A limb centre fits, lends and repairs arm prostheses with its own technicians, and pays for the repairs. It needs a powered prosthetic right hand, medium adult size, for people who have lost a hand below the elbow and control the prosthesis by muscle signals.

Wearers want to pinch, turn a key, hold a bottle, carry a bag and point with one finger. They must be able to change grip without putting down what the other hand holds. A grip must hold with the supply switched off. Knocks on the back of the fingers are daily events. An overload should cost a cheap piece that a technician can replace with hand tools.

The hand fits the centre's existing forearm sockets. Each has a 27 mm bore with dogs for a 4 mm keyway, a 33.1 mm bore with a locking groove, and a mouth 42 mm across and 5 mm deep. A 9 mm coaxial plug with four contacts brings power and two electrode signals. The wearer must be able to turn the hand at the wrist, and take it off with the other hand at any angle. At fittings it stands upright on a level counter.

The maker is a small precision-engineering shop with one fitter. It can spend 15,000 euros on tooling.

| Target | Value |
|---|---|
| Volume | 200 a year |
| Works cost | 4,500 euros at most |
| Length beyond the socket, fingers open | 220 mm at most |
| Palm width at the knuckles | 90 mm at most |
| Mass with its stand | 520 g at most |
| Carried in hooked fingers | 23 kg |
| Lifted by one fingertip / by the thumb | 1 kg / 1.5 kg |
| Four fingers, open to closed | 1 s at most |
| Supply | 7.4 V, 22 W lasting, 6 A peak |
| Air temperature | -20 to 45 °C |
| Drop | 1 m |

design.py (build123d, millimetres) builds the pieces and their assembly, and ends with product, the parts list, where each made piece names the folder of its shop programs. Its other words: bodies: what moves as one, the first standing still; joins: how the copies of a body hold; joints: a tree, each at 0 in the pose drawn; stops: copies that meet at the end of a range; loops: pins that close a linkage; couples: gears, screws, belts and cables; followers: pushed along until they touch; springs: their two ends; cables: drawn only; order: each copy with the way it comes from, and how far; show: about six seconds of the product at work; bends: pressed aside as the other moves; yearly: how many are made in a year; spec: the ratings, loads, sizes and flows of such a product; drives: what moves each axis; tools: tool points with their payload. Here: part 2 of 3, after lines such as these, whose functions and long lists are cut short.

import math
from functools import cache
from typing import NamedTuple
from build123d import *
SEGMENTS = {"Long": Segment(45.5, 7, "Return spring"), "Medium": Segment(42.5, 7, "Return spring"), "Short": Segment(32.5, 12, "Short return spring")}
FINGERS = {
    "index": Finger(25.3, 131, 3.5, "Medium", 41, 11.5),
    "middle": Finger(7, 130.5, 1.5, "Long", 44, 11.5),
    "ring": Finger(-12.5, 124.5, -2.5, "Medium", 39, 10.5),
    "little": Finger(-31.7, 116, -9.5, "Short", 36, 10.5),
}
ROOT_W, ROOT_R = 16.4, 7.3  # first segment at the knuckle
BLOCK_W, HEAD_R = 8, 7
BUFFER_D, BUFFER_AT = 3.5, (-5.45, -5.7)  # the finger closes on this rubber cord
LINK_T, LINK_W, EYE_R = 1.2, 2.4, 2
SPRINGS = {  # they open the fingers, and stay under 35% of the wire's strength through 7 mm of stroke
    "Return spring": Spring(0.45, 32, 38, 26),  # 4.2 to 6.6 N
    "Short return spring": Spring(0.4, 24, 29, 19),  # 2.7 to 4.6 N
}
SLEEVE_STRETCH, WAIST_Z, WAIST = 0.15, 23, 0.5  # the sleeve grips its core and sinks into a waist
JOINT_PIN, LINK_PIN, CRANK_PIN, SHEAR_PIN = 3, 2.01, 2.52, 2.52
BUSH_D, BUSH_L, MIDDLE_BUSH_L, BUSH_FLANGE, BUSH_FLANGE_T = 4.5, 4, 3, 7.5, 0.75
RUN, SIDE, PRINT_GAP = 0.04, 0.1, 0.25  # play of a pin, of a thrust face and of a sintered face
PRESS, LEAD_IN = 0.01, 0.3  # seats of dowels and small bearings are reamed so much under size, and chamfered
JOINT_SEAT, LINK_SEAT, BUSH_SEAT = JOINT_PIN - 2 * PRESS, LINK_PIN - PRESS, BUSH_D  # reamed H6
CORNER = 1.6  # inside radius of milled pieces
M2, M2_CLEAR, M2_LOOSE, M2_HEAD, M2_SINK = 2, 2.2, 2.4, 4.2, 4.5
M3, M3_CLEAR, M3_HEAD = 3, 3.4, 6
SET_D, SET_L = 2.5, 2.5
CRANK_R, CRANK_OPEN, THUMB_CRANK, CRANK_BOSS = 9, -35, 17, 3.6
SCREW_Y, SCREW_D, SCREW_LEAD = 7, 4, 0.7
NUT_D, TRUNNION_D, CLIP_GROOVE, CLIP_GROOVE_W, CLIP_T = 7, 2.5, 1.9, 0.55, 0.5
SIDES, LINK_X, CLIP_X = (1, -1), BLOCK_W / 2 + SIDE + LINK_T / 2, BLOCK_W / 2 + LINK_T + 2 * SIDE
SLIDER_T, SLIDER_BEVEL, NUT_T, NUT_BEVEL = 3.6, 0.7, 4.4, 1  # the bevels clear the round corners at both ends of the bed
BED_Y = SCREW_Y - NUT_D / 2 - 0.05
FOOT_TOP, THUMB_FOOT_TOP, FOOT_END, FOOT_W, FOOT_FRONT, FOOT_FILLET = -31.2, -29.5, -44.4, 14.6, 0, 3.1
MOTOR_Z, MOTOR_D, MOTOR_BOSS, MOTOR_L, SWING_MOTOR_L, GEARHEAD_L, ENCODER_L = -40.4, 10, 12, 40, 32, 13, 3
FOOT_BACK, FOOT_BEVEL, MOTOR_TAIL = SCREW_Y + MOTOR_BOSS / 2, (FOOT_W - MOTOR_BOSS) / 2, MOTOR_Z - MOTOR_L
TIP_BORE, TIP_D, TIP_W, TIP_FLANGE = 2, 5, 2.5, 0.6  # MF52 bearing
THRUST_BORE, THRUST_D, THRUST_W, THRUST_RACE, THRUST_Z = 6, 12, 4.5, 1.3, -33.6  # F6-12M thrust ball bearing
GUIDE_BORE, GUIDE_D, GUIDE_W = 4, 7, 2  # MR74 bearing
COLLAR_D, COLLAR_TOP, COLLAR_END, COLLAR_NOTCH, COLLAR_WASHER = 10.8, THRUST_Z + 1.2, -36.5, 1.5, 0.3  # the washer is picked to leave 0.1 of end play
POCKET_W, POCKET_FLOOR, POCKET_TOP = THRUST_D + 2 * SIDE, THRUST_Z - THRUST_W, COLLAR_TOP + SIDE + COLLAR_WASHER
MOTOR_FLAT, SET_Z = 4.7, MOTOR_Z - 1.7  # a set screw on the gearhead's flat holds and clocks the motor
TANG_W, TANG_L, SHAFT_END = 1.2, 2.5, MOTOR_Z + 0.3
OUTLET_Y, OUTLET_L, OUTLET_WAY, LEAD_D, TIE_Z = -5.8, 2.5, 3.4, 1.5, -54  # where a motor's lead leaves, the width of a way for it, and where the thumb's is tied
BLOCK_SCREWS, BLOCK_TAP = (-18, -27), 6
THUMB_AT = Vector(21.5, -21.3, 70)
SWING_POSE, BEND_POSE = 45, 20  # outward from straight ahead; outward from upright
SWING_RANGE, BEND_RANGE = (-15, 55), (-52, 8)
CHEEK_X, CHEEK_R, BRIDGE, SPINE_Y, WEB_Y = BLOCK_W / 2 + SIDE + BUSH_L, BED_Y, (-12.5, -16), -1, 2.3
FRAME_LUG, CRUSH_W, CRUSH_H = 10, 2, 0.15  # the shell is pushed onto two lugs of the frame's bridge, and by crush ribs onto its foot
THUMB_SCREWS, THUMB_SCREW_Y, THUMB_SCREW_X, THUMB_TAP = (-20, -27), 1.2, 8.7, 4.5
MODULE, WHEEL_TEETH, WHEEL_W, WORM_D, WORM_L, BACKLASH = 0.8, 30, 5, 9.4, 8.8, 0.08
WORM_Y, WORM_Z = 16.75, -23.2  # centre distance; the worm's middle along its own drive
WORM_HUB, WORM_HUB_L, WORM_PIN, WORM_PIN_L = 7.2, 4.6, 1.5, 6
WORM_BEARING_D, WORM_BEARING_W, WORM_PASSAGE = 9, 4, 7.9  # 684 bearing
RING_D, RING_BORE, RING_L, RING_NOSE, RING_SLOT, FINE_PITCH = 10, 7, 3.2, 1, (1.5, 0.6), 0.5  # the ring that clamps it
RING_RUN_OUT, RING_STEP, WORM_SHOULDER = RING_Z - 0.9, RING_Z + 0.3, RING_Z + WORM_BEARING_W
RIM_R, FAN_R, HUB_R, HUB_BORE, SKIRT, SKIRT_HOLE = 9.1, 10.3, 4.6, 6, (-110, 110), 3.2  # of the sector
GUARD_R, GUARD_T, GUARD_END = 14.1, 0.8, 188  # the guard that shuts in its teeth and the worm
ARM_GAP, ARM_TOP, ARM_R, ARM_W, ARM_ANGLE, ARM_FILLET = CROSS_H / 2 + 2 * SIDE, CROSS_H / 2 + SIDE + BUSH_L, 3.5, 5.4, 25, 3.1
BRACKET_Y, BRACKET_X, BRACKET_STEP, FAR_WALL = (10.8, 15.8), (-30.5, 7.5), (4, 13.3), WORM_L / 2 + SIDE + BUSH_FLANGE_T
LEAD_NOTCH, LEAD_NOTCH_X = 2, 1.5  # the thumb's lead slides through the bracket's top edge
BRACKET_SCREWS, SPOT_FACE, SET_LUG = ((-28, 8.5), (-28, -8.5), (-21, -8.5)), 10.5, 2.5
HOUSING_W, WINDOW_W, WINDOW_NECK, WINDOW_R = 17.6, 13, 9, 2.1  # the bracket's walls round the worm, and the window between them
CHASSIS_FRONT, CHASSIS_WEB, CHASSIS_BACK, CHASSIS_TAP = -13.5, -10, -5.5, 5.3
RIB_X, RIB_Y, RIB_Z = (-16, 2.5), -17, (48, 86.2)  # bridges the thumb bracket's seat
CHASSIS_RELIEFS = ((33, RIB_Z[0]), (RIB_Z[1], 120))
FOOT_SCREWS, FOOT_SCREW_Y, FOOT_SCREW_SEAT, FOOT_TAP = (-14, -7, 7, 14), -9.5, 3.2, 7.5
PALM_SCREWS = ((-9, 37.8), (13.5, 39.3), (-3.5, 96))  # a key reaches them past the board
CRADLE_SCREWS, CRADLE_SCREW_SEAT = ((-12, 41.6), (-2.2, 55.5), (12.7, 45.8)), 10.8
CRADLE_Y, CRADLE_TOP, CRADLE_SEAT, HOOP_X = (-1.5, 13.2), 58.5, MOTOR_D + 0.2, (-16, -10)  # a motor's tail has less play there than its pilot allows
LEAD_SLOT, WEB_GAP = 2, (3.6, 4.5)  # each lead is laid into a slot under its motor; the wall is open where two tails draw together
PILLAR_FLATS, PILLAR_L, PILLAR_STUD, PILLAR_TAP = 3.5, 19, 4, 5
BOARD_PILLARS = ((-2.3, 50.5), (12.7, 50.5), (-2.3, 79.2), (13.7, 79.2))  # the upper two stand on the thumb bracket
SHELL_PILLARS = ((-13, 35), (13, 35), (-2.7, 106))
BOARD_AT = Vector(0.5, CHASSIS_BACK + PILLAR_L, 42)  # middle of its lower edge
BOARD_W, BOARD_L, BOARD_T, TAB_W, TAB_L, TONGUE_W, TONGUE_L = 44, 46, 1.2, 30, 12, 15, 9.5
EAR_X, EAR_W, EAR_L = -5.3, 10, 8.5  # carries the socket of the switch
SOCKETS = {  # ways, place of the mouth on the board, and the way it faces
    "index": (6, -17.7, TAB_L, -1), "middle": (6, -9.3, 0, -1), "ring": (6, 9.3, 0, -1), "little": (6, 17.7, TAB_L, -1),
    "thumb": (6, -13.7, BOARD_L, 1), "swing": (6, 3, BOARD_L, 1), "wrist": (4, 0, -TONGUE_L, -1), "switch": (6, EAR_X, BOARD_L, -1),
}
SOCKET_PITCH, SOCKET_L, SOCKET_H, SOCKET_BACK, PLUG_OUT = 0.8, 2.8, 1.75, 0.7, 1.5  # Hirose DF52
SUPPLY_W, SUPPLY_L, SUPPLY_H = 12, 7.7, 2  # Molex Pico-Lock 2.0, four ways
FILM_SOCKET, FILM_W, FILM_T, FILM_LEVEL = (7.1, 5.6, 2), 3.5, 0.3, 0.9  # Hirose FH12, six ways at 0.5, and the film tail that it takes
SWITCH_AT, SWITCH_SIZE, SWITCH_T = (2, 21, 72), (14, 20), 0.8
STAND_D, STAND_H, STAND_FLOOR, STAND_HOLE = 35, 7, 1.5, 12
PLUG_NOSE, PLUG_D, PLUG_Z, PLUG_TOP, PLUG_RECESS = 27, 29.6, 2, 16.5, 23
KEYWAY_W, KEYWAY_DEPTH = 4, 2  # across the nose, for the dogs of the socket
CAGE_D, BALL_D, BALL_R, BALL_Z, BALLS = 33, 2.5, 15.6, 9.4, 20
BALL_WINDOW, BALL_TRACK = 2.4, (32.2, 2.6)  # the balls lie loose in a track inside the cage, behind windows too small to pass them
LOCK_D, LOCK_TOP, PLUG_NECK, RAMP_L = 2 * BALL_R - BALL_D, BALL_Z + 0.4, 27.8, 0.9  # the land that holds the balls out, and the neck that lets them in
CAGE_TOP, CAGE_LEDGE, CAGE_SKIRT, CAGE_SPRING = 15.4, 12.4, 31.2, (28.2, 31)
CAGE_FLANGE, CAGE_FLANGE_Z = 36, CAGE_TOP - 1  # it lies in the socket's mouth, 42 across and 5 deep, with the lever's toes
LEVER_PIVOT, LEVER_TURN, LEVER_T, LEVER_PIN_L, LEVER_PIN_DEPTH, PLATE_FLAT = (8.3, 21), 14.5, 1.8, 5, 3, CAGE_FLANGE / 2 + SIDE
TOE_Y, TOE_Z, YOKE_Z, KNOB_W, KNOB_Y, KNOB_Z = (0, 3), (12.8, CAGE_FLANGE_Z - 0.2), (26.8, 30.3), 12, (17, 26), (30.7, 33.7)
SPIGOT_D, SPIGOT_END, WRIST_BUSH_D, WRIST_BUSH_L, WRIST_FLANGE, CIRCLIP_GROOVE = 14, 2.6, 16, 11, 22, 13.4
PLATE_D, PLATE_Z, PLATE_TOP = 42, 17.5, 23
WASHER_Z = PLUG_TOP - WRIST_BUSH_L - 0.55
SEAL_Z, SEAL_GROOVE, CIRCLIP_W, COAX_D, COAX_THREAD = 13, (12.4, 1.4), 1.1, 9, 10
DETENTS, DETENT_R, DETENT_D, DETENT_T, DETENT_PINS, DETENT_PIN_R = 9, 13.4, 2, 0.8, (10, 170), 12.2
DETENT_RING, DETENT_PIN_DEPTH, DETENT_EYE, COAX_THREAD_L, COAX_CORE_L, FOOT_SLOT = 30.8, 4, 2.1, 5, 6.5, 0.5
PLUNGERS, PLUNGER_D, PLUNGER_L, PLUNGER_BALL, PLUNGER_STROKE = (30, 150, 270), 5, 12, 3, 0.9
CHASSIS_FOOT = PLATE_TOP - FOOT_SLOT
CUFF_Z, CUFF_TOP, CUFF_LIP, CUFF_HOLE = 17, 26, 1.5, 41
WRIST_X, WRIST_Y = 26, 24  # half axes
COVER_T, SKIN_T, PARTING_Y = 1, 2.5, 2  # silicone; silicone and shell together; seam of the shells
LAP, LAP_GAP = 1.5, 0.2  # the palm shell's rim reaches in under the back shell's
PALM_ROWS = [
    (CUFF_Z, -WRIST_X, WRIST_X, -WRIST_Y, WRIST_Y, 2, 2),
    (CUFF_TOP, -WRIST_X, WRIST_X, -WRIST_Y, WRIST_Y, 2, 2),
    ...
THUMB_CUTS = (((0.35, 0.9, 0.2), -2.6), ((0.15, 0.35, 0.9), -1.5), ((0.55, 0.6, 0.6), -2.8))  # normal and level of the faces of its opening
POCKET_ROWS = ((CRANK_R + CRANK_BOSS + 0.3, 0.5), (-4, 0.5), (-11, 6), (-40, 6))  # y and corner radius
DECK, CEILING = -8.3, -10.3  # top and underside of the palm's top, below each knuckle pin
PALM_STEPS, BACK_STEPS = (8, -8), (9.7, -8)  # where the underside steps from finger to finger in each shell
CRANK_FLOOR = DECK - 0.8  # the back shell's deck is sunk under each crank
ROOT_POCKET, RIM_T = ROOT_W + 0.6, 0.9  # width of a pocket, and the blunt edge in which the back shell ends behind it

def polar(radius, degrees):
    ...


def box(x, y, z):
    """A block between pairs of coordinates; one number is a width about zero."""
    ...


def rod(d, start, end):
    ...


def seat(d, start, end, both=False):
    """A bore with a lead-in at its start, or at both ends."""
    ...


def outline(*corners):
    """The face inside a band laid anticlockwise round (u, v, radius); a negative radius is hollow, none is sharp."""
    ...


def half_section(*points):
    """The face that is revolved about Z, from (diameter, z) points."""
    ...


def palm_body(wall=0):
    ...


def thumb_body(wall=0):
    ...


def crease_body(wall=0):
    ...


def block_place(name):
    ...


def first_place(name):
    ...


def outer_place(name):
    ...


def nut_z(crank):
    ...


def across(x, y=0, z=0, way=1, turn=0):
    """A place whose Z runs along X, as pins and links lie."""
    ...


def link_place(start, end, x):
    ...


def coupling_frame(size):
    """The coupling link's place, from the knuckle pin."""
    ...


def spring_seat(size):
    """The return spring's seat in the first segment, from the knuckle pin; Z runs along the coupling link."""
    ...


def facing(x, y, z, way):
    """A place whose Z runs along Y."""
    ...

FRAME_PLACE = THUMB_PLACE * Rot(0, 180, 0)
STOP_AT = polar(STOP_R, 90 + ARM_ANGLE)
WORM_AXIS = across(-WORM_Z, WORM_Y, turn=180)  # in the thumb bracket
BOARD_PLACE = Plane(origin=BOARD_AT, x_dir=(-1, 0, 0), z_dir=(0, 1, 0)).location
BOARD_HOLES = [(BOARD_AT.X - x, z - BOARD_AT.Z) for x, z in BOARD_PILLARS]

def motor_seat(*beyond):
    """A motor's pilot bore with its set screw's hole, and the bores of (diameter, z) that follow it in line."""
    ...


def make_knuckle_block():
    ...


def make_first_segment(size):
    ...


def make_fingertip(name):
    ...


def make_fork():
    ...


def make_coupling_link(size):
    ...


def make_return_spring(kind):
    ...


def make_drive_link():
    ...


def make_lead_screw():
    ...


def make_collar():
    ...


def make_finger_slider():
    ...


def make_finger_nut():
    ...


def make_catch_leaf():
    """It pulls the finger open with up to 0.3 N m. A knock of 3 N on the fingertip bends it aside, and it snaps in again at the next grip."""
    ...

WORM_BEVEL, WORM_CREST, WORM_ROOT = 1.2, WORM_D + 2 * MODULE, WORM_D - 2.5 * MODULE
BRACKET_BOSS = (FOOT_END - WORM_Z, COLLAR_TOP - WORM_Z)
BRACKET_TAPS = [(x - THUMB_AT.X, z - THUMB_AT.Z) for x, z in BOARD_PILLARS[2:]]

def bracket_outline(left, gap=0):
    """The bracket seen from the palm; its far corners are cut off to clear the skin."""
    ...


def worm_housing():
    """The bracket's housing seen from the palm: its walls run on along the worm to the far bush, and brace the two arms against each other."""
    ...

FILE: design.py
def make_thumb_bracket():
    (front, back), (left, right), (step_x, step_y) = BRACKET_Y, BRACKET_X, BRACKET_STEP
    (c, s), top = polar(1, ARM_ANGLE), WORM_Y + MOTOR_BOSS / 2

    def hollows(way):  # where the arm's neck meets its eye, and the plate
        out = way * (ARM_W / 2 + ARM_FILLET)
        return [(out * c - along * s, out * s + along * c, -ARM_FILLET) for along in (3.2, (front - ARM_FILLET - out * s) / c)]

    with BuildPart() as bracket:
        with BuildSketch():
            add(outline((0, 0, ARM_R), *hollows(1), (step_x, front), (step_x, step_y), (right, step_y), (right, back), (left, back), (left, front), *hollows(-1)[::-1]))
        extrude(amount=ARM_TOP, both=True)
        add(seat(BUSH_SEAT, (0, 0, ARM_TOP), (0, 0, -ARM_TOP), both=True), mode=Mode.SUBTRACT)
        add(seat(JOINT_SEAT, (*STOP_AT, ARM_TOP), (*STOP_AT, 0)), mode=Mode.SUBTRACT)
        extrude(Plane.XZ * bracket_outline(left), amount=20, both=True, mode=Mode.INTERSECT)
        add(box(40, (-10, front), 2 * ARM_GAP), mode=Mode.SUBTRACT)
        extrude(Plane.XZ.offset(-back) * worm_housing(), amount=back - top)
        with BuildSketch(Plane.XZ):
            side = [(BRACKET_BOSS[1] + WINDOW_R, WINDOW_NECK), (WINDOW_R - WORM_L / 2, WINDOW_W), (FAR_WALL - WINDOW_R, WINDOW_W)]
            add(outline(*((x, way * (WINDOW_R - width / 2), WINDOW_R) for way in SIDES for x, width in side[::way])))  # window for the worm
            with Locations((BRACKET_BOSS[0] - 10, 0)):
                RectangleRounded(20, MOTOR_BOSS, WINDOW_R)  # and for the motor
        extrude(amount=-top, mode=Mode.SUBTRACT)
        with Locations(WORM_AXIS):
            core, wall = RING_D - FINE_PITCH, WORM_Z + FAR_WALL
            add(motor_seat((RING_D, MOTOR_Z), (RING_D, RING_RUN_OUT), (core, RING_RUN_OUT), (core, RING_STEP), (WORM_BEARING_D, RING_STEP),
                           (WORM_BEARING_D, WORM_SHOULDER), (WORM_PASSAGE, WORM_SHOULDER), (WORM_PASSAGE, wall),
                           (BUSH_SEAT + 0.5, wall), (BUSH_SEAT, wall + 0.15), (BUSH_SEAT, WORM_Z + right)), mode=Mode.SUBTRACT)
            add(rod(SPOT_FACE, (0, 0, FOOT_END - 3), (0, 0, FOOT_END)), mode=Mode.SUBTRACT)  # spot face
        with Locations((LEAD_NOTCH_X, 0, ARM_TOP)):
            add(box(LEAD_NOTCH, (front - 2, back), 2 * LEAD_NOTCH), mode=Mode.SUBTRACT)
        for d, places in ((M2, BRACKET_TAPS), (M2_LOOSE, BRACKET_SCREWS)):
            add([rod(d, (x, front - 2, z), (x, back, z)) for x, z in places], mode=Mode.SUBTRACT)
    return bracket.part


def beside_frame(z0, z1):
    """The room that the thumb's frame never enters, between two levels about its root."""
    side, ends = CHEEK_X + PRINT_GAP, [SWING_POSE - 90 - swing for swing in SWING_RANGE]
    right, left = ([tuple(Vector(out, way * side).rotate(Axis.Z, end))[:2] for out in (20, -0.5)] for way, end in zip(SIDES, ends))
    return Solid.extrude(Pos(0, 0, z0) * outline((-0.4, 0.8), *right[::-1], (25, 30), (-25, 30), *left), (0, 0, z1 - z0))


def guard_notch(gap=0):
    """The gap in the palm's edge by which it passes over the gear guard."""
    return box((0, 20), (0, 30), 2 * (ARM_GAP - SIDE + gap)).translate(THUMB_AT)


def make_gear_guard():
    (step_x, step_y), front, right = BRACKET_STEP, BRACKET_Y[0], BRACKET_X[1] + PRINT_GAP
    inside, height, end = WHEEL_W / 2 + PRINT_GAP, 2 * (ARM_GAP - SIDE), Rot(0, 0, GUARD_END)
    with BuildPart(mode=Mode.PRIVATE) as panel:  # fills the gap in the palm's edge
        add(palm_body())
        add(guard_notch() & box((THUMB_AT.X + right, 50), (-20, PARTING_Y), 300), mode=Mode.INTERSECT)
        add(crease_body(), mode=Mode.SUBTRACT)
    with BuildPart() as guard:
        Sphere(GUARD_R, rotation=(0, 0, -90))
        add(beside_frame(-inside - GUARD_T, inside + GUARD_T), mode=Mode.INTERSECT)
        add(end * box(40, (0, 20), 20), mode=Mode.SUBTRACT)
        with BuildSketch():  # flange over the worm's window
            add(outline((BRACKET_BOSS[1] - 2, front - GUARD_T), (right, front - GUARD_T), (right + 1.5, step_y), (right + 1.5, WORM_Y), (right, WORM_Y), (right, step_y),
                        (BRACKET_BOSS[1] - 2, step_y)))
        extrude(amount=height / 2, both=True)
        add([box((-20, step_x + SIDE), (front, 20), 20), box((0, right), (step_y, 20), 20)], mode=Mode.SUBTRACT)
        add(rod(WORM_CREST + 2 * PRINT_GAP, (0, WORM_Y, 0), (FAR_WALL + SIDE, WORM_Y, 0)), mode=Mode.SUBTRACT)
        channel = Solid.make_sphere(GUARD_R - GUARD_T).rotate(Axis.Z, -90) & (end * box(40, (-20, -GUARD_T), 2 * inside) + box((0, 20), 40, 2 * inside))
        add([channel, rod(2 * (FAN_R + PRINT_GAP), (0, 0, -10), (0, 0, 0)), rod(2 * (FAN_R + 0.7), (0, 0, -inside), (0, 0, inside)),
             rod(2 * (RIM_R + SIDE), (0, 0, 0), (0, 0, 10)), box(6.6, (0, 12), (-10, 0))], mode=Mode.SUBTRACT)
        add(panel.part.translate(-THUMB_AT))
    return guard.part


def thumb_hood():
    """The palm shell's hood over the bracket's upper arm and the thumb's lead; the thumb's root slides over it."""
    under = ARM_TOP + 0.3
    with BuildPart() as hood:
        Sphere(GUARD_R, rotation=(90, 0, 0))
        add(box((-5.5, 5), (2, BRACKET_Y[1]), (under, under + 1)))
        Sphere(GUARD_R - GUARD_T, rotation=(90, 0, 0), mode=Mode.SUBTRACT)
        add(beside_frame(under, GUARD_R), mode=Mode.INTERSECT)
    return hood.part.translate(THUMB_AT)


def thumb_opening():
    """The open back of the thumb's root, through which the bracket's arms and the lead come in."""
    behind, below, corner = (Plane(origin=(0, 0, 0), z_dir=normal).location * box(70, 70, (-30, level)) for normal, level in THUMB_CUTS)
    return below.fuse(behind - Rot(BEND_POSE, 0, 0) * box(200, 200, (15, 100)), corner, box(FOOT_W + 1, (0, 11.4), (-20, 0)))


def thumb_screw_holes():
    return [rod(M2_HEAD, (-THUMB_SCREW_X, THUMB_SCREW_Y, -z), (-30, THUMB_SCREW_Y, -z)) for z in THUMB_SCREWS]


def make_thumb_shell():
    side, mouth, floor, ribs = FOOT_W / 2, 0.5 - BRIDGE[0], 1 - BRIDGE[1], (-POCKET_FLOOR, -FOOT_END)
    with BuildPart(mode=Mode.PRIVATE) as room:
        add(thumb_body(SKIN_T - 0.2))
        add([box(40, 60, span) for span in ((33, -FOOT_END), (0.5 - MOTOR_TAIL, 2 - MOTOR_TAIL))], mode=Mode.SUBTRACT)  # ribs round the frame's foot and beyond the motor
        add([box((way * (side + CRUSH_H), way * 20), (-10, SCREW_Y), (mouth, floor + 5)) for way in SIDES], mode=Mode.SUBTRACT)  # bosses for the frame's lugs
        with BuildSketch(Plane.YZ):
            front, back = SPINE_Y - CRUSH_H, FOOT_BACK + CRUSH_H
            add(outline((front, mouth), (back, mouth), (back, 0.3 - FOOT_END), (front + 1, 0.3 - FOOT_END), (front + 1, -POCKET_FLOOR), (front, 32)))
        extrude(amount=side + CRUSH_H, both=True)
        with BuildSketch(Plane.YZ):  # their sockets, with a lead-in
            add(outline((SPINE_Y - 2 * LEAD_IN, mouth - LEAD_IN), (BED_Y + 2 * LEAD_IN, mouth - LEAD_IN), (BED_Y, mouth + LEAD_IN), (BED_Y, floor),
                        (SPINE_Y, floor), (SPINE_Y, mouth + LEAD_IN)))
        extrude(amount=FRAME_LUG + CRUSH_H, both=True)
        add(rod(6, (0, SCREW_Y, -MOTOR_TAIL), (0, SCREW_Y, 3 - MOTOR_TAIL)))  # lets the powder out of the tip
        add(box(OUTLET_WAY, (-2.7, SCREW_Y), (31, 39)) + box(OUTLET_WAY, (-2, SCREW_Y), (39, 1 - FOOT_END)))  # way for the lead
        add(box((-20, -side), (-10, 4), (floor + 1, 34)), mode=Mode.SUBTRACT)  # pad for the screws
        for way in SIDES:  # crush ribs
            add([box((way * (side - 1 - CRUSH_W), way * (side - 1)), span, ribs) for span in ((FOOT_FRONT - 0.4, FOOT_FRONT), (FOOT_BACK, FOOT_BACK + 0.4))], mode=Mode.SUBTRACT)
            add([box((way * side, way * (side + 0.4)), (y, y + CRUSH_W), ribs) for y in (FOOT_FRONT + 1, FOOT_BACK - 1 - CRUSH_W)], mode=Mode.SUBTRACT)
    with BuildPart() as shell:  # under the cover; it stands clear of the motor, and hands the grip to the frame
        add(thumb_body(COVER_T))
        add(thumb_opening(), mode=Mode.SUBTRACT)
        add(room.part, mode=Mode.SUBTRACT)
        add(thumb_screw_holes(), mode=Mode.SUBTRACT)
        add([rod(M2_LOOSE, (0, THUMB_SCREW_Y, -z), (-10, THUMB_SCREW_Y, -z)) for z in THUMB_SCREWS], mode=Mode.SUBTRACT)
    return shell.part


def make_thumb_cover():
    with BuildPart() as cover:
        add(thumb_body())
        add(thumb_opening(), mode=Mode.SUBTRACT)
        add(thumb_body(COVER_T + SLEEVE_STRETCH), mode=Mode.SUBTRACT)
        add(thumb_screw_holes(), mode=Mode.SUBTRACT)
    return cover.part


# ---------------------------------------------------------------- palm

def on_block(name, x, z):
    point = (block_place(name) * Pos(x, 0, z)).position
    return point.X, point.Z


SPINE_TAPS = [(THUMB_AT.X + x, THUMB_AT.Z + z) for x, z in BRACKET_SCREWS]
BACK_TAPS = BOARD_PILLARS[:2] + SHELL_PILLARS + CRADLE_SCREWS


def make_chassis():
    top = BLOCK_SCREWS[0] + 3.5
    with BuildPart() as chassis:
        with BuildSketch(Plane.XZ.offset(-CHASSIS_BACK)):
            add(outline((-17.3, CHASSIS_FOOT), (-4, CHASSIS_FOOT), (0, 27.5, -4), (4, CHASSIS_FOOT), (17.3, CHASSIS_FOOT), (14.3, 48, 3),
                        (THUMB_AT.X, THUMB_AT.Z, -18.5), (14, 85, -10), (24, 102, 3), (*on_block("index", 1.5, top - 2), 2),
                        (*on_block("middle", -5, top - 2), 2), (*on_block("ring", -5, top - 2), 2), (*on_block("little", -0.3, top - 3), 3),
                        (-27.4, 90.3, 3), (-28, 78, -8), (-27.3, 42, -10)))
        extrude(amount=CHASSIS_BACK - CHASSIS_FRONT)
        add(box(RIB_X, (RIB_Y, CHASSIS_FRONT), RIB_Z))
        add([box(90, (CHASSIS_FRONT, CHASSIS_WEB), span) for span in CHASSIS_RELIEFS], mode=Mode.SUBTRACT)
        with Locations(THUMB_AT):  # seat of the thumb bracket
            add(box(120, (BRACKET_Y[0], 20), 2 * ARM_TOP + SIDE), mode=Mode.SUBTRACT)
        with Locations(*(block_place(name) for name in FINGERS)):  # seats of the knuckle blocks
            add(block_seat(), mode=Mode.SUBTRACT)
        with Locations(*(block_place(name) * facing(0, CHASSIS_WEB, z, -1) for name in FINGERS for z in BLOCK_SCREWS)):
            CounterSinkHole(M2_CLEAR / 2, M2_SINK / 2, counter_sink_angle=90)
        with Locations(*(facing(x, CHASSIS_BACK, z, 1) for x, z in PALM_SCREWS)):
            Hole(M2_LOOSE / 2)
        for level, places in ((CHASSIS_BACK, BACK_TAPS), (THUMB_AT.Y + BRACKET_Y[0], SPINE_TAPS)):
            with Locations(*(facing(x, level, z, 1) for x, z in places)):
                Hole(M2 / 2, CHASSIS_TAP)
        add([rod(M3, (x, FOOT_SCREW_Y, CHASSIS_FOOT), (x, FOOT_SCREW_Y, CHASSIS_FOOT + FOOT_TAP)) for x in FOOT_SCREWS], mode=Mode.SUBTRACT)
    return chassis.part


def block_seat():
    with BuildPart() as room:
        with BuildSketch(Plane.XZ):
            RectangleRounded(BLOCK_W + SIDE, -2 * FOOT_TOP, CORNER)
            with Locations((0, FOOT_TOP - 1)):
                RectangleRounded(FOOT_W + 1, 4.4, 2.1)  # clears the block's foot
        extrude(amount=HEAD_R)
    return room.part


def tail_block(front, back):
    """A layer of the split block that holds the tails of the finger motors, sideways and endways. Its edges back the shells."""
    end = MOTOR_TAIL - 2.3
    with BuildPart() as block:
        with BuildSketch(Plane.XZ.offset(-back)):
            add(outline(on_block("little", -4, end), on_block("little", 2.2, end), (-15.2, 37), (-11, 39.2), on_block("ring", 5, end),
                        (*CRADLE_SCREWS[2], 2.9), on_block("index", 5.5, end), (28, 54), (28, CRADLE_TOP), (-26.1, CRADLE_TOP)))
        extrude(amount=back - front)
        add(palm_body(SKIN_T + PRINT_GAP), mode=Mode.INTERSECT)
        with Locations(*(block_place(name) * Pos(0, SCREW_Y, MOTOR_TAIL) for name in FINGERS)):
            add([rod(CRADLE_SEAT, (0, 0, -PRINT_GAP), (0, 0, MOTOR_L)), box(OUTLET_WAY, (OUTLET_Y - 1.1, -2), (-PRINT_GAP, OUTLET_L + 0.5)),
                 box(LEAD_SLOT, (OUTLET_Y - 1.1, 0), (-8, 0))], mode=Mode.SUBTRACT)
        with Locations(block_place("ring") * Pos(0, SCREW_Y, MOTOR_TAIL)):
            add(box((-CRADLE_SEAT, 0), WEB_GAP[0], (-PRINT_GAP, WEB_GAP[1])), mode=Mode.SUBTRACT)
        add([box(6, (front, back), 4.5).translate((x, 0, z)) for x, z in BOARD_PILLARS[:2]], mode=Mode.SUBTRACT)  # ways for the pillars
    return block.part


def make_motor_cradle():
    swing = THUMB_AT + (0, WORM_Y, 0)
    with BuildPart() as cradle:
        add(tail_block(CRADLE_Y[0], SCREW_Y))
        add([rod(4.8, (x, CHASSIS_BACK, z), (x, CRADLE_Y[0], z)) for x, z in CRADLE_SCREWS])  # legs
        with BuildSketch(Plane.YZ.offset(HOOP_X[0])):  # a hoop slides over the swing motor
            with Locations((swing.Y, swing.Z)):
                add(outline((6.3, -14), (6.3, 5), (2.7, 8.5), (-2.7, 8.5), (-4, 6), (-4, -7), (3, -14)))
                Circle(CRADLE_SEAT / 2, mode=Mode.SUBTRACT)
                Rectangle(OUTLET_WAY, 1.1 - OUTLET_Y, align=(Align.CENTER, Align.MIN), mode=Mode.SUBTRACT)
        extrude(amount=HOOP_X[1] - HOOP_X[0])
        with Locations(*(facing(x, SCREW_Y, z, 1) for x, z in CRADLE_SCREWS)):
            Hole(M2_LOOSE / 2)
    return cradle.part


def make_cradle_cap():
    with BuildPart() as cap:
        add(tail_block(SCREW_Y, CRADLE_Y[1]))
        with Locations(*(facing(x, CRADLE_Y[1], z, 1) for x, z in CRADLE_SCREWS)):
            Box(M2_HEAD, 8.4, 2 * (CRADLE_Y[1] - CRADLE_SCREW_SEAT), mode=Mode.SUBTRACT)
            Hole(M2_LOOSE / 2)
    return cap.part


def finger_pockets():
    """The hollows in which the fingers' roots turn; they round off into scallops toward the palm."""
    with BuildPart(mode=Mode.PRIVATE) as pocket:
        for y, radius in POCKET_ROWS:
            with BuildSketch(Plane.XZ.offset(-y)):
                with Locations((0, DECK)):
                    RectangleRounded(ROOT_POCKET, 40, radius, align=(Align.CENTER, Align.MIN))
        loft(ruled=True)
    return [block_place(name) * pocket.part for name in FINGERS]


@cache
def palm_room(steps, gap=0):
    """The inside of both shells, without the passages of the blocks and links."""
    ceiling = [on_block(name, x, CEILING - gap) for name in FINGERS for x in steps]
    with BuildPart() as room:
        add(palm_body(SKIN_T + gap))
        with BuildSketch(Plane.XZ):
            add(outline((-50, 0), (50, 0), (50, ceiling[0][1]), *ceiling, (-50, ceiling[-1][1])))
        extrude(amount=40, both=True, mode=Mode.INTERSECT)
    return room.part


def passages():
    ways = [box(BLOCK_W + 0.6, (-HEAD_R - 0.3, 11.6), (-14, 0)), box(2 * CLIP_X + 0.8, (PARTING_Y - 1, 11), (-14, 0)), box(ROOT_W + 0.4, (PARTING_Y + 1, 10.5), (CRANK_FLOOR, 0))]
    return [block_place(name) * ways[0].fuse(*ways[1:]) for name in FINGERS]


def cuff_seat():
    """What is taken off the shells' lower ends for the cuff."""
    with BuildPart() as room:
        add(box(80, 80, (0, CUFF_TOP)))
        with BuildSketch(Plane.XY.offset(CUFF_Z + CUFF_LIP)):
            Ellipse(WRIST_X - 1.2, WRIST_Y - 1.2)
        extrude(amount=10, mode=Mode.SUBTRACT)
    return room.part


def lap_zone(gap=0):
    """Where the shells overlap: down both sides, from under the outer fingers to the cuff."""
    tops = [on_block(name, way * ROOT_W / 2, CEILING - 2)[1] for name, way in zip(("index", "little"), SIDES)]
    return [box((way * 10, way * 45), (PARTING_Y - 1, PARTING_Y + LAP + gap), (CUFF_TOP + 1 - gap, top + gap)) for way, top in zip(SIDES, tops)]


def palm_hollow(gap=0):
    with BuildPart(mode=Mode.PRIVATE) as room:
        add(palm_room(PALM_STEPS, gap))
        add(crease_body(1.3 + gap), mode=Mode.SUBTRACT)
        add([rod(6.5 + 2 * gap, (x, CHASSIS_WEB + gap, z), (x, -30, z)) for x, z in PALM_SCREWS], mode=Mode.SUBTRACT)  # bosses
    return room.part


def make_palm_shell():
    hollow, hood = palm_hollow(), thumb_hood()
    with BuildPart() as shell:  # under the cover
        add(palm_body(COVER_T))
        add(box(100, (PARTING_Y, 40), 300) - lap_zone(), mode=Mode.SUBTRACT)
        add(cuff_seat(), mode=Mode.SUBTRACT)
        add(crease_body(), mode=Mode.SUBTRACT)
        add(hollow, mode=Mode.SUBTRACT)
        add(finger_pockets(), mode=Mode.SUBTRACT)
        add(passages(), mode=Mode.SUBTRACT)
        with Locations(THUMB_AT):  # window for the swing drive
            for front, left in ((BRACKET_Y[0] - PRINT_GAP, -20), (0, -GUARD_R - PRINT_GAP)):
                add(Solid.extrude(Plane.XZ.offset(-front) * bracket_outline(left, 0.3), (0, 20, 0)), mode=Mode.SUBTRACT)
        add(guard_notch(PRINT_GAP), mode=Mode.SUBTRACT)
        add(hood)
        add([rod(3, (x, CHASSIS_WEB, z), (x, CHASSIS_WEB - 5, z)) for x, z in PALM_SCREWS], mode=Mode.SUBTRACT)  # for the inserts
    return shell.part


def make_palm_cover():
    with BuildPart() as cover:
        add(palm_body())
        add(box(100, (-40, PARTING_Y), (CUFF_TOP, COVER_TOP)), mode=Mode.INTERSECT)
        add(palm_body(COVER_T), mode=Mode.SUBTRACT)
        add(crease_body(), mode=Mode.SUBTRACT)
        add(guard_notch(PRINT_GAP), mode=Mode.SUBTRACT)
        add(finger_pockets(), mode=Mode.SUBTRACT)
    return cover.part


COVER_TOP = PALM_ROWS[-1][0] - 0.2
SHELL_SEAT = BOARD_AT.Y + 1.5  # under the heads of the back shell's screws


def rim_cuts():
    """The back shell's rim stops where it is RIM_T thick behind each finger, and is open beside the little one."""
    inside = POCKET_ROWS[0][0]
    thick = (palm_body() & box(100, (inside + RIM_T, 40), 300)).faces().filter_by(Plane.XZ)[0]
    rim = Solid.extrude(thick.translate((0, RIM_T, 0)), (0, -4 * RIM_T, 0))
    behind = [block_place(name) * box(ROOT_POCKET, (inside - RIM_T, inside + 1.5 * RIM_T), (DECK, 20)) - rim for name in FINGERS]
    return [*behind, block_place("little") * box((-ROOT_W, -CLIP_X), 40, (CRANK_FLOOR, 0))]

def make_back_shell():
    with BuildPart(mode=Mode.PRIVATE) as room:
        add(palm_room(BACK_STEPS))
        add([rod(6.6, (x, BOARD_AT.Y, z), (x, 30, z)) for x, z in SHELL_PILLARS], mode=Mode.SUBTRACT)  # bosses
        with Locations(block_place("little")):  # the wall is eased round the little finger's drive
            side = MOTOR_D / 2 + 0.2
            add(Solid.extrude(Pos(0, 0, FOOT_END) * outline((-side, 0), (side, 0), (0, SCREW_Y, side)), (0, 0, MOTOR_Z - FOOT_END - MOTOR_L - 0.2)))
        with Locations(block_place("little"), block_place("index")):  # and the outer fingers' feet
            add(box(FOOT_W + 0.6, (0, FOOT_BACK + 0.3), (FOOT_END - 0.3, FOOT_TOP + 0.3)))
    with BuildPart() as shell:
        add(palm_body())
        add(box(100, (-40, PARTING_Y), 300), mode=Mode.SUBTRACT)  # its rim closes on the silicone's edge
        add([palm_body(COVER_T - LAP_GAP) & side for side in lap_zone(LAP_GAP)], mode=Mode.SUBTRACT)
        add(cuff_seat(), mode=Mode.SUBTRACT)
        add(room.part, mode=Mode.SUBTRACT)
        add(finger_pockets(), mode=Mode.SUBTRACT)
        add(passages(), mode=Mode.SUBTRACT)
        add(rim_cuts(), mode=Mode.SUBTRACT)
        with Locations(*(facing(x, SHELL_SEAT + 10, z, 1) for x, z in SHELL_PILLARS)):
            CounterBoreHole(M2_LOOSE / 2, M2_HEAD / 2, 10, 12)
        with BuildSketch(Plane(facing(*SWITCH_AT, 1))):  # bed of the mode switch
            SlotOverall(SWITCH_SIZE[1] + 0.4, SWITCH_SIZE[0] + 0.4, rotation=90)
        extrude(amount=5, mode=Mode.SUBTRACT)
        with Locations(SWITCH_AT):  # slot for its tail
            add(box(4, 8, (-8, -3)), mode=Mode.SUBTRACT)
        add(box(KNOB_W + 2 * PRINT_GAP, KNOB_Y, (CUFF_TOP, KNOB_Z[1])), mode=Mode.SUBTRACT)  # slot for the release lever's knob
    return shell.part


def make_cuff():
    with BuildPart() as cuff:
        with BuildSketch():
            Ellipse(WRIST_X + 0.3, WRIST_Y + 0.3)
        extrude(amount=CUFF_TOP - CUFF_Z)
        fillet(cuff.edges().sort_by(Axis.Z)[0], 1.2)
        with BuildSketch(Plane.XY.offset(CUFF_LIP)):
            Ellipse(WRIST_X - 1.7, WRIST_Y - 1.7)  # stretches 2% over the shells
        extrude(amount=10, mode=Mode.SUBTRACT)
        Hole(CUFF_HOLE / 2)  # and over the wrist plate
    return cuff.part


def make_control_board():
    side, tab, tongue = BOARD_W / 2, TAB_W / 2, TONGUE_W / 2
    half = [(tongue, -TONGUE_L, 0), (tongue + 1, -1, -1), (tab, 0, 0), (tab + 1, TAB_L - 1, -1), (side, TAB_L, 0), (side, BOARD_L, 0)]
    left, right, top = EAR_X - EAR_W / 2, EAR_X + EAR_W / 2, BOARD_L + EAR_L
    ear = [(right + 1, BOARD_L + 1, -1), (right, top), (left, top), (left - 1, BOARD_L + 1, -1)]
    with BuildPart() as board:
        with BuildSketch():
            add(outline(*half, *ear, *((-x, y, r) for x, y, r in half[::-1])))
            with Locations(*BOARD_HOLES):
                Circle(M2_LOOSE / 2, mode=Mode.SUBTRACT)
        extrude(amount=BOARD_T)
    return board.part


# ---------------------------------------------------------------- wrist

def make_stand():
    with BuildPart() as stand:
        revolve(half_section((0, 0), (STAND_D - 1, 0), (STAND_D, 0.5), (STAND_D, STAND_H - 0.5), (STAND_D - 1, STAND_H),
                             (PLUG_NOSE + 0.6, STAND_H), (PLUG_NOSE, STAND_H - 0.3), (PLUG_NOSE, STAND_FLOOR), (0, STAND_FLOOR)))
        Hole(STAND_HOLE / 2)  # for the coaxial plug of a demonstration lead
    return stand.part


def make_plug_body():
    nose, floor = PLUG_NOSE - 0.06, PLUG_TOP - WRIST_BUSH_L
    with BuildPart() as plug:
        revolve(half_section((PLUG_RECESS, PLUG_Z), (nose - 1, PLUG_Z), (nose, PLUG_Z + 0.5), (nose, STAND_H), (PLUG_D, STAND_H), (PLUG_D, BALL_Z),
                             (LOCK_D, BALL_Z), (LOCK_D, LOCK_TOP), (PLUG_NECK, LOCK_TOP + RAMP_L), (PLUG_NECK, PLUG_TOP - 0.2), (PLUG_NECK - 0.4, PLUG_TOP),
                             (WRIST_BUSH_D + 1, PLUG_TOP), (WRIST_BUSH_D, PLUG_TOP - 0.5), (WRIST_BUSH_D, floor), (PLUG_RECESS, floor)))
        with Locations((0, 0, BALL_Z)):
            Torus(BALL_R, BALL_D / 2, mode=Mode.SUBTRACT)
        add(box(KEYWAY_W, PLUG_D, (0, PLUG_Z + KEYWAY_DEPTH)), mode=Mode.SUBTRACT)
        with Locations(*((*polar(DETENT_PIN_R, angle), PLUG_TOP) for angle in DETENT_PINS)):
            CounterSinkHole(LINK_SEAT / 2, LINK_SEAT / 2 + LEAD_IN, DETENT_PIN_DEPTH, 90)
    return plug.part


BALL_PLACES = [Rot(0, 0, 360 * k / BALLS) * across(BALL_R, 0, BALL_Z) for k in range(BALLS)]  # Z runs outward


def make_ball_cage():
    """The forearm socket's mouth lifts balls and cage until the balls sink into the plug's neck; the spring then drives them out into its groove.

    A pull on the hand holds them on the land, against the plug's shoulder. The release lever lifts the cage by its flange, and lets the hand go.
    """
    bore, foot, (track, width) = PLUG_D + 0.2, STAND_H + 0.1, BALL_TRACK
    with BuildPart() as cage:
        revolve(half_section((bore, foot), (CAGE_D - 0.6, foot), (CAGE_D, foot + 0.3), (CAGE_D, CAGE_FLANGE_Z), (CAGE_FLANGE, CAGE_FLANGE_Z),
                             (CAGE_FLANGE, CAGE_TOP), (CAGE_SKIRT, CAGE_TOP), (CAGE_SKIRT, CAGE_LEDGE), (bore, CAGE_LEDGE),
                             (bore, BALL_Z + width / 2), (track, BALL_Z + width / 2), (track, BALL_Z - width / 2), (bore, BALL_Z - width / 2)))
        with Locations(*BALL_PLACES):
            Cylinder(BALL_WINDOW / 2, BALL_D, mode=Mode.SUBTRACT)
    return cage.part


def make_release_lever():
    """Its knob stands out of the hand's back, above the cuff. Pushed 4 mm toward the arm with 5 N, it lifts the cage at any turn of the wrist."""
    inside, (low, high), (y, z), eye = PLATE_FLAT + PRINT_GAP, YOKE_Z, LEVER_PIVOT, 2.2
    with BuildPart() as lever:
        with BuildSketch(Plane.XY.offset(low)):  # the yoke passes between plungers and shell
            Ellipse(21.8, 19)
            Circle(DETENT_R + PLUNGER_D / 2 + 0.4, mode=Mode.SUBTRACT)
            with Locations((0, TOE_Y[1])):
                Rectangle(2 * (inside + LEVER_T), 20, align=(Align.CENTER, Align.MIN), mode=Mode.INTERSECT)
        extrude(amount=high - low)
        with BuildSketch(*(Plane.YZ.offset(way * (inside + LEVER_T / 2)) for way in SIDES)):  # cheeks
            add(outline((TOE_Y[0], TOE_Z[0]), (TOE_Y[1], TOE_Z[0]), (TOE_Y[1], z - eye), (y, z, eye), (y - 1, high), (TOE_Y[1], high), (TOE_Y[0], z)))
            with Locations(LEVER_PIVOT):
                Circle((LINK_SEAT + PRINT_GAP) / 2, mode=Mode.SUBTRACT)
        extrude(amount=LEVER_T / 2, both=True)
        add([box((way * (CAGE_D / 2 + PRINT_GAP), way * inside), TOE_Y, TOE_Z) for way in SIDES])
        with BuildSketch(Plane.YZ):  # knob
            (root, end), (under, top) = KNOB_Y, KNOB_Z
            add(outline((root, low), (root + 2, low), (root + 2, under - 1.5), (root + 3.5, under), (end - 1, under + 1, 1), (end - 0.6, top - 0.6, 0.6), (root, top)))
        extrude(amount=KNOB_W / 2, both=True)
    return lever.part


def make_detent_ring():
    with BuildPart() as ring:
        with BuildSketch():
            Circle(DETENT_RING / 2)
            Circle(WRIST_FLANGE / 2 + 0.1, mode=Mode.SUBTRACT)
            with PolarLocations(DETENT_R, DETENTS, PLUNGERS[0]):
                Circle(DETENT_D / 2, mode=Mode.SUBTRACT)
            with Locations(*(Rot(0, 0, angle) * Pos(DETENT_PIN_R - 1, 0) for angle in DETENT_PINS)):
                SlotCenterToCenter(2.2, DETENT_EYE, mode=Mode.SUBTRACT)
        extrude(amount=DETENT_T)
    return ring.part


def make_wrist_plate():
    spigot, clip, (seal, width) = SPIGOT_D - RUN, WASHER_Z - CIRCLIP_W, SEAL_GROOVE
    tapped, drilled, core = PLATE_TOP - COAX_THREAD_L, PLATE_TOP - COAX_CORE_L, COAX_THREAD - FINE_PITCH
    with BuildPart() as plate:
        revolve(half_section((COAX_D, SPIGOT_END), (spigot - 1, SPIGOT_END), (spigot, SPIGOT_END + 0.5),
                             (spigot, clip), (CIRCLIP_GROOVE, clip), (CIRCLIP_GROOVE, WASHER_Z), (spigot, WASHER_Z),
                             (spigot, SEAL_Z - width / 2), (seal, SEAL_Z - width / 2), (seal, SEAL_Z + width / 2), (spigot, SEAL_Z + width / 2),
                             (spigot, PLATE_Z), (PLATE_D - 2 * LEAD_IN, PLATE_Z), (PLATE_D, PLATE_Z + LEAD_IN), (PLATE_D, PLATE_TOP),
                             (COAX_THREAD, PLATE_TOP), (COAX_THREAD, tapped), (core, tapped), (core, drilled), (COAX_D, drilled - 0.15)))
        add(box(2 * PLATE_D, (CHASSIS_FRONT - SIDE / 2, CHASSIS_BACK + SIDE / 2), (CHASSIS_FOOT, PLATE_TOP)), mode=Mode.SUBTRACT)  # locates the chassis
        add([box((way * PLATE_FLAT, way * PLATE_D), PLATE_D, (PLATE_Z, PLATE_TOP)) for way in SIDES], mode=Mode.SUBTRACT)  # flats for the release lever
        with Locations(*(across(way * PLATE_FLAT, *LEVER_PIVOT, way) for way in SIDES)):
            CounterSinkHole(LINK_SEAT / 2, LINK_SEAT / 2 + LEAD_IN, LEVER_PIN_DEPTH, 90)
        with Locations(*(polar(DETENT_R, angle) for angle in PLUNGERS)):
            Hole(PLUNGER_D / 2)
        with Locations(*(Pos(x, FOOT_SCREW_Y, PLATE_Z) * Rot(180, 0, 0) for x in FOOT_SCREWS)):
            add([rod(M3_HEAD, (0, 0, 0), (0, 0, -FOOT_SCREW_SEAT)), rod(M3_CLEAR, (0, 0, -FOOT_SCREW_SEAT), (0, 0, -6))], mode=Mode.SUBTRACT)
    return plate.part


# ---------------------------------------------------------------- bought parts

def make_ring(bore, outside, length):
    with BuildPart() as ring:
        revolve(half_section((bore, 0), (outside, 0), (outside, length), (bore, length)))
    return ring.part


def make_pin(d, length):
    with BuildPart() as pin:
        Cylinder(d / 2, length, align=(Align.CENTER, Align.CENTER, Align.MIN))
        chamfer(pin.edges().filter_by(GeomType.CIRCLE), d / 10)
    return pin.part


def make_spring_pin():
    with BuildPart() as pin:
        add(make_pin(WORM_PIN, WORM_PIN_L))
        Hole(WORM_PIN / 2 - 0.3)
        add(box(0.2, (-WORM_PIN, 0), (0, WORM_PIN_L)), mode=Mode.SUBTRACT)
    return pin.part


def make_screw(d, length, head, sunk=False):
    top = [(d, (d - head) / 2), (head, 0), (0, 0)] if sunk else [(d, 0), (head, 0), (head, 0.9 * d), (head - 0.2 * d, d), (0, d)]
    with BuildPart() as screw:
        revolve(half_section((0, -length), (0.76 * d, -length), (d, 0.12 * d - length), *top))
        with BuildSketch(Plane.XY.offset(top[-1][1])):
            RegularPolygon(d * (0.33 if sunk else 0.4), 6, major_radius=False)
        extrude(amount=-d * (0.4 if sunk else 0.55), mode=Mode.SUBTRACT)
    return screw.part


def make_set_screw():
    with BuildPart() as screw:
        revolve(half_section((0, -SET_L), (SET_D - 0.6, -SET_L), (SET_D, 0.3 - SET_L), (SET_D, 0), (0, 0)))
        with BuildSketch():
            RegularPolygon(0.65, 6, major_radius=False)
        extrude(amount=-1.2, mode=Mode.SUBTRACT)
    return screw.part


def make_ball(d):
    with BuildPart() as ball:
        Sphere(d / 2)
    return ball.part


def make_e_clip():
    with BuildPart() as clip:
        with BuildSketch():
            Circle(2.25)
            Circle(CLIP_GROOVE / 2, mode=Mode.SUBTRACT)
            add(outline((0, 0.8), (-3, 1), (-3, -1), (0, -0.8)), mode=Mode.SUBTRACT)
        extrude(amount=CLIP_T)
    return clip.part


def make_circlip():
    with BuildPart() as clip:
        with BuildSketch():
            with Locations((0, 0.4)):
                Circle(8.4)
            with Locations((-3.35, -7.5), (3.35, -7.5)):
                RectangleRounded(3.4, 3.6, 1)
                Circle(0.85, mode=Mode.SUBTRACT)
            Circle(CIRCLIP_GROOVE / 2, mode=Mode.SUBTRACT)
            Rectangle(3.3, 12, align=(Align.CENTER, Align.MAX), mode=Mode.SUBTRACT)
        extrude(amount=1)
    return clip.part


def make_wrist_seal():
    with BuildPart() as seal:
        Torus(6.6, 0.5)
    return seal.part


def make_finger_bush(length):
    with BuildPart() as bush:
        revolve(half_section((JOINT_PIN + RUN, 0), (BUSH_FLANGE, 0), (BUSH_FLANGE, BUSH_FLANGE_T), (BUSH_D, BUSH_FLANGE_T), (BUSH_D, length - 0.3),
                             (BUSH_D - 0.4, length), (JOINT_PIN + RUN, length)))
    return bush.part


def make_wrist_bush():
    with BuildPart() as bush:
        revolve(half_section((SPIGOT_D, -WRIST_BUSH_L), (WRIST_BUSH_D - 0.8, -WRIST_BUSH_L), (WRIST_BUSH_D, 0.8 - WRIST_BUSH_L), (WRIST_BUSH_D, 0),
                             (WRIST_FLANGE, 0), (WRIST_FLANGE, 1), (SPIGOT_D + 0.6, 1), (SPIGOT_D, 0.7)))
    return bush.part


def make_thrust_bearing_outer():
    bore, top = THRUST_BORE + 0.2, THRUST_W - THRUST_RACE
    with BuildPart() as ring:  # the housing washer with the ring of balls
        revolve(half_section((bore, 0), (THRUST_D, 0), (THRUST_D, THRUST_RACE), (11, THRUST_RACE), (11, top), (7, top), (7, THRUST_RACE), (bore, THRUST_RACE)))
    return ring.part


def make_worm_bearing_outer():
    with BuildPart() as ring:
        d, width = WORM_BEARING_D, WORM_BEARING_W
        revolve(half_section((5.8, 0.3), (7.6, 0.3), (7.6, 0), (d, 0), (d, width), (7.6, width), (7.6, width - 0.3), (5.8, width - 0.3)))
    return ring.part


def make_tip_bearing_outer():
    with BuildPart() as ring:
        revolve(half_section((3, 0.2), (4.2, 0.2), (4.2, 0), (6.2, 0), (6.2, TIP_FLANGE), (TIP_D, TIP_FLANGE), (TIP_D, TIP_W), (3, TIP_W)))
    return ring.part


def make_gear_motor(length):
    with BuildPart() as motor:
        seams = [point for z in (ENCODER_L - length, -GEARHEAD_L) for point in ((MOTOR_D, z - 0.2), (MOTOR_D - 0.4, z), (MOTOR_D, z + 0.2))]
        revolve(half_section((0, -length), (MOTOR_D, -length), *seams, (MOTOR_D, 0), (3.05, 0), (3.05, -3), (0, -3)))
        add(box(MOTOR_D, (-MOTOR_D, -MOTOR_FLAT), (2 * (SET_Z - MOTOR_Z), 0)), mode=Mode.SUBTRACT)
        add(box(2.6, (OUTLET_Y - 0.8, -4), (-length, OUTLET_L - length)))  # lead outlet
    return motor.part


def make_motor_shaft():
    with BuildPart() as shaft:
        add(rod(3, (0, 0, -3), (0, 0, 0)))
        add(box(TANG_W - RUN, 2.7, (0, TANG_L)))
    return shaft.part


def make_plunger():
    with BuildPart() as plunger:
        revolve(half_section((0, -PLUNGER_L), (PLUNGER_D - 0.8, -PLUNGER_L), (PLUNGER_D, 0.4 - PLUNGER_L), (PLUNGER_D, -0.4), (PLUNGER_D - 0.8, 0),
                             (PLUNGER_BALL, 0), (PLUNGER_BALL, -0.2), (PLUNGER_BALL + 0.1, -0.2), (PLUNGER_BALL + 0.1, -7.4), (0, -7.4)))
        add(box(10, 0.8, (-PLUNGER_L, 0.9 - PLUNGER_L)), mode=Mode.SUBTRACT)
    return plunger.part


def make_pillar():
    with BuildPart() as pillar:
        with BuildSketch():
            RegularPolygon(PILLAR_FLATS / 2, 6, major_radius=False, rotation=30)
        extrude(amount=PILLAR_L)
        revolve(half_section((0, -PILLAR_STUD), (1.5, -PILLAR_STUD), (M2, 0.25 - PILLAR_STUD), (M2, 0), (0, 0)))
        with Locations((0, 0, PILLAR_L)):
            Hole(M2 / 2, PILLAR_TAP)
    return pillar.part


def make_insert():
    with BuildPart() as insert:
        revolve(half_section((M2, -4), (3, -4), (3, 0), (M2, 0)))
    return insert.part


def make_receptacle():
    with BuildPart() as receptacle:  # its four contact rings step down the bore
        revolve(half_section((6.5, -19), (COAX_D - 0.2, -19), (COAX_D - 0.2, -4), (COAX_THREAD, -4), (COAX_THREAD, 0), (0, 0),
                             (0, -3), (2, -3), (2, -7), (3.5, -7), (3.5, -11), (5, -11), (5, -15), (6.5, -15)))
        with BuildSketch():
            RegularPolygon(6, 6, major_radius=False)
        extrude(amount=4)
    return receptacle.part


def make_plug(ways):
    with BuildPart() as plug:
        add(box(SOCKET_PITCH * (ways + 1), (-SOCKET_BACK - 2.2, PLUG_OUT), (0.25, SOCKET_H - 0.45)))
        add(box((0.3, 0.9), (-SOCKET_BACK - 2.2, PLUG_OUT), (0.25, SOCKET_H - 0.2)))  # key
    return plug.part


def make_socket(ways):
    with BuildPart() as socket:
        add(box(SOCKET_PITCH * ways + 2.2, (-SOCKET_BACK - SOCKET_L, -SOCKET_BACK), (0, SOCKET_H)))
        add(make_plug(ways), mode=Mode.SUBTRACT)
    return socket.part


def make_supply_plug():
    with BuildPart() as plug:
        add(box(SUPPLY_W - 1.6, (-SOCKET_BACK - 5, PLUG_OUT), (0.25, SUPPLY_H - 0.4)))
        add(box((0.3, 0.9), (-SOCKET_BACK - 5, PLUG_OUT), (0.25, SUPPLY_H - 0.2)))  # key
    return plug.part


def make_supply_socket():
    with BuildPart() as socket:
        add(box(SUPPLY_W, (-SOCKET_BACK - SUPPLY_L, -SOCKET_BACK), (0, SUPPLY_H)))
        add(make_supply_plug(), mode=Mode.SUBTRACT)
    return socket.part


def make_film_socket():
    width, length, height = FILM_SOCKET
    with BuildPart() as socket:  # its flap is drawn shut
        add(box(width, (-SOCKET_BACK - length, -SOCKET_BACK), (0, height)))
        with Locations((0, -SOCKET_BACK, FILM_LEVEL)):
            Box(FILM_W + SIDE, 7, FILM_T + SIDE, mode=Mode.SUBTRACT)
    return socket.part


def make_tie(d):
    with BuildPart() as tie:  # laced round a motor or pillar, and the lead that lies along it
        with BuildSketch():
            for grown, mode in ((0.5, Mode.ADD), (0, Mode.SUBTRACT)):
                add(outline((0, 0, d / 2 + grown), (0, -(d + LEAD_D + SIDE) / 2, LEAD_D / 2 + grown)), mode=mode)
        extrude(amount=2)
    return tie.part


def make_mode_switch():
    with BuildPart() as switch:
        with BuildSketch():
            SlotOverall(SWITCH_SIZE[1], SWITCH_SIZE[0], rotation=90)
        extrude(amount=SWITCH_T)
        revolve(half_section((0, SWITCH_T), (9, SWITCH_T), (7, SWITCH_T + 0.4), (0, SWITCH_T + 0.4)))  # key dome
    return switch.part


# ---------------------------------------------------------------- assembly

DIGITS = {name: (block_place(name), CRANK_OPEN + SEGMENTS[finger.size].opens) for name, finger in FINGERS.items()} | {"thumb": (FRAME_PLACE, THUMB_CRANK)}
SHAFTS = {name: place * Pos(0, SCREW_Y, 0) for name, (place, _) in DIGITS.items()} | {"swing": Pos(THUMB_AT) * WORM_AXIS}
*SCREW_AXES, SWING_AXIS = SHAFTS.values()
PILLAR_D, TIE_PLACE = PILLAR_FLATS / math.cos(math.radians(30)), facing(BOARD_PILLARS[3][0], 0.5, BOARD_PILLARS[3][1], 1)
PLUNGER_PLACES = [Pos(*polar(DETENT_R, angle), PLATE_Z) * Rot(180, 0, 0) for angle in PLUNGERS]
BALL_SEAT = PLATE_Z - PLUG_TOP - DETENT_T - math.sqrt(PLUNGER_BALL**2 - DETENT_D**2) / 2


def sized(size):
    return [name for name, finger in FINGERS.items() if finger.size == size]


def sprung_by(kind):
    return [name for name, finger in FINGERS.items() if SEGMENTS[finger.size].spring == kind]


def coupling_place(name):
    return block_place(name) * coupling_frame(FINGERS[name].size)


def spring_place(name):
    return block_place(name) * spring_seat(FINGERS[name].size)


def trunnion_place(name):
    place, crank = DIGITS[name]
    return place * across(0, SCREW_Y, nut_z(crank))


def nut_place(name):
    return block_place(name) * Pos(0, SCREW_Y, nut_z(DIGITS[name][1]) - SLIDER_T / 2)


def drive_link_place(name, way):
    """The thumb's links both turn their square edges to the shear pin's planes."""
    place, crank = DIGITS[name]
    over = Pos(0, 0, LINK_T) * Rot(180, 0, 0) if name == "thumb" and way > 0 else Pos()
    return place * link_place((SCREW_Y, nut_z(crank)), polar(CRANK_R, crank), way * LINK_X) * over


def socket_place(name):
    _, x, y, way = SOCKETS[name]
    return BOARD_PLACE * Pos(x, y, BOARD_T) * Rot(0, 0, 90 - 90 * way)


if __name__ == "__main__":
    first = {size: make_first_segment(size) for size in SEGMENTS}
    coupling = {size: make_coupling_link(size) for size in SEGMENTS}
    spring = {kind: make_return_spring(kind) for kind in SPRINGS}
    block, fork, pillar = make_knuckle_block(), make_fork(), make_pillar()
    lead_screw, collar, drive_link = make_lead_screw(), make_collar(), make_drive_link()
    nut, catch, slider = make_finger_nut(), make_catch_leaf(), make_finger_slider()
    motor, motor_shaft, set_screw, e_clip = make_gear_motor(MOTOR_L), make_motor_shaft(), make_set_screw(), make_e_clip()
    thrust_inner, thrust_outer = make_ring(THRUST_BORE, THRUST_D - 0.2, THRUST_RACE), make_thrust_bearing_outer()
    guide_inner, guide_outer = make_ring(GUIDE_BORE, 4.8, GUIDE_W), make_ring(4.9, GUIDE_D, GUIDE_W)
    tip_inner, tip_outer, collar_washer = make_ring(TIP_BORE, 2.9, TIP_W), make_tip_bearing_outer(), make_ring(7, 9 - SIDE, COLLAR_WASHER)
    finger_bush, middle_bush, bush = make_finger_bush(BUSH_L), make_finger_bush(MIDDLE_BUSH_L), make_ring(JOINT_PIN + RUN, BUSH_D, BUSH_L)
    insert, buffer = make_insert(), make_pin(BUFFER_D, BLOCK_W)
    knuckle_pin, middle_pin, swing_pin = (make_pin(JOINT_PIN, length) for length in (16, 12, 8))
    anchor_pin, short_pin, lever_pin = (make_pin(LINK_PIN, length) for length in (8, 4, LEVER_PIN_L))
    crank_pin, cradle_screw = make_pin(CRANK_PIN, 16), make_screw(M2, 20, 3.8)
    long_screw, short_screw, sunk_screw, foot_screw = make_screw(M2, 8, 3.8), make_screw(M2, 5, 3.8), make_screw(M2, 8, 4.48, True), make_screw(M3, 8, 5.5)
    ball, plunger, plunger_ball = make_ball(BALL_D), make_plunger(), make_ball(PLUNGER_BALL)
    motor_socket, motor_plug = make_socket(6), make_plug(6)
    assembly = Compound(children=[
        Pos() * make_stand(),  # Stand-1
        Pos() * make_plug_body(),  # Plug body-1
        Pos() * make_ball_cage(),  # Ball cage-1
        *[Pos(place.position) * ball for place in BALL_PLACES],  # Wrist ball
        Pos(0, 0, CAGE_LEDGE) * make_ring(*CAGE_SPRING, PLUG_TOP - CAGE_LEDGE),  # Cage spring-1
        Pos(0, 0, PLUG_TOP) * make_detent_ring(),  # Detent ring-1
        Pos(0, 0, PLUG_TOP) * make_wrist_bush(),  # Wrist bush-1
        Pos() * make_wrist_plate(),  # Wrist plate-1
        Pos() * make_release_lever(),  # Release lever-1
        *[across(way * (PLATE_FLAT - LEVER_PIN_DEPTH), *LEVER_PIVOT, way) * lever_pin for way in SIDES],  # Lever pin
        Pos(0, 0, SEAL_Z) * make_wrist_seal(),  # Wrist seal-1
        Pos(0, 0, WASHER_Z) * make_ring(SPIGOT_D, 20, 0.5),  # Thrust washer-1
        Pos(0, 0, WASHER_Z - 1) * make_circlip(),  # Circlip-1
        Pos(0, 0, PLATE_TOP) * make_receptacle(),  # Coaxial receptacle-1
        *[place * plunger for place in PLUNGER_PLACES],  # Plunger body
        *[place * Pos(0, 0, BALL_SEAT) * plunger_ball for place in PLUNGER_PLACES],  # Plunger ball
        Pos() * make_chassis(),  # Chassis-1
        *[Pos(x, FOOT_SCREW_Y, PLATE_Z + FOOT_SCREW_SEAT) * Rot(180, 0, 0) * foot_screw for x in FOOT_SCREWS],  # Foot screw
        *[block_place(name) * block for name in FINGERS],  # Knuckle block
        *[block_place(name) * facing(0, CHASSIS_WEB, z, -1) * sunk_screw for name in FINGERS for z in BLOCK_SCREWS],  # Block screw
        *[block_place(name) * across(-BLOCK_W / 2, *BUFFER_AT) * buffer for name in FINGERS],  # Buffer
        *[first_place(name) * first["Long"] for name in sized("Long")],  # Long finger segment
        *[first_place(name) * first["Medium"] for name in sized("Medium")],  # Medium finger segment
        *[first_place(name) * first["Short"] for name in sized("Short")],  # Short finger segment
        *[coupling_place(name) * coupling["Long"] for name in sized("Long")],  # Long coupling link
        *[coupling_place(name) * coupling["Medium"] for name in sized("Medium")],  # Medium coupling link
        *[coupling_place(name) * coupling["Short"] for name in sized("Short")],  # Short coupling link
        *[outer_place(name) * fork for name in FINGERS],  # Fork
        *[spring_place(name) * spring["Return spring"] for name in sprung_by("Return spring")],  # Return spring
        *[spring_place(name) * spring["Short return spring"] for name in sprung_by("Short return spring")],  # Short return spring
        outer_place("index") * make_fingertip("index"),  # Index fingertip-1
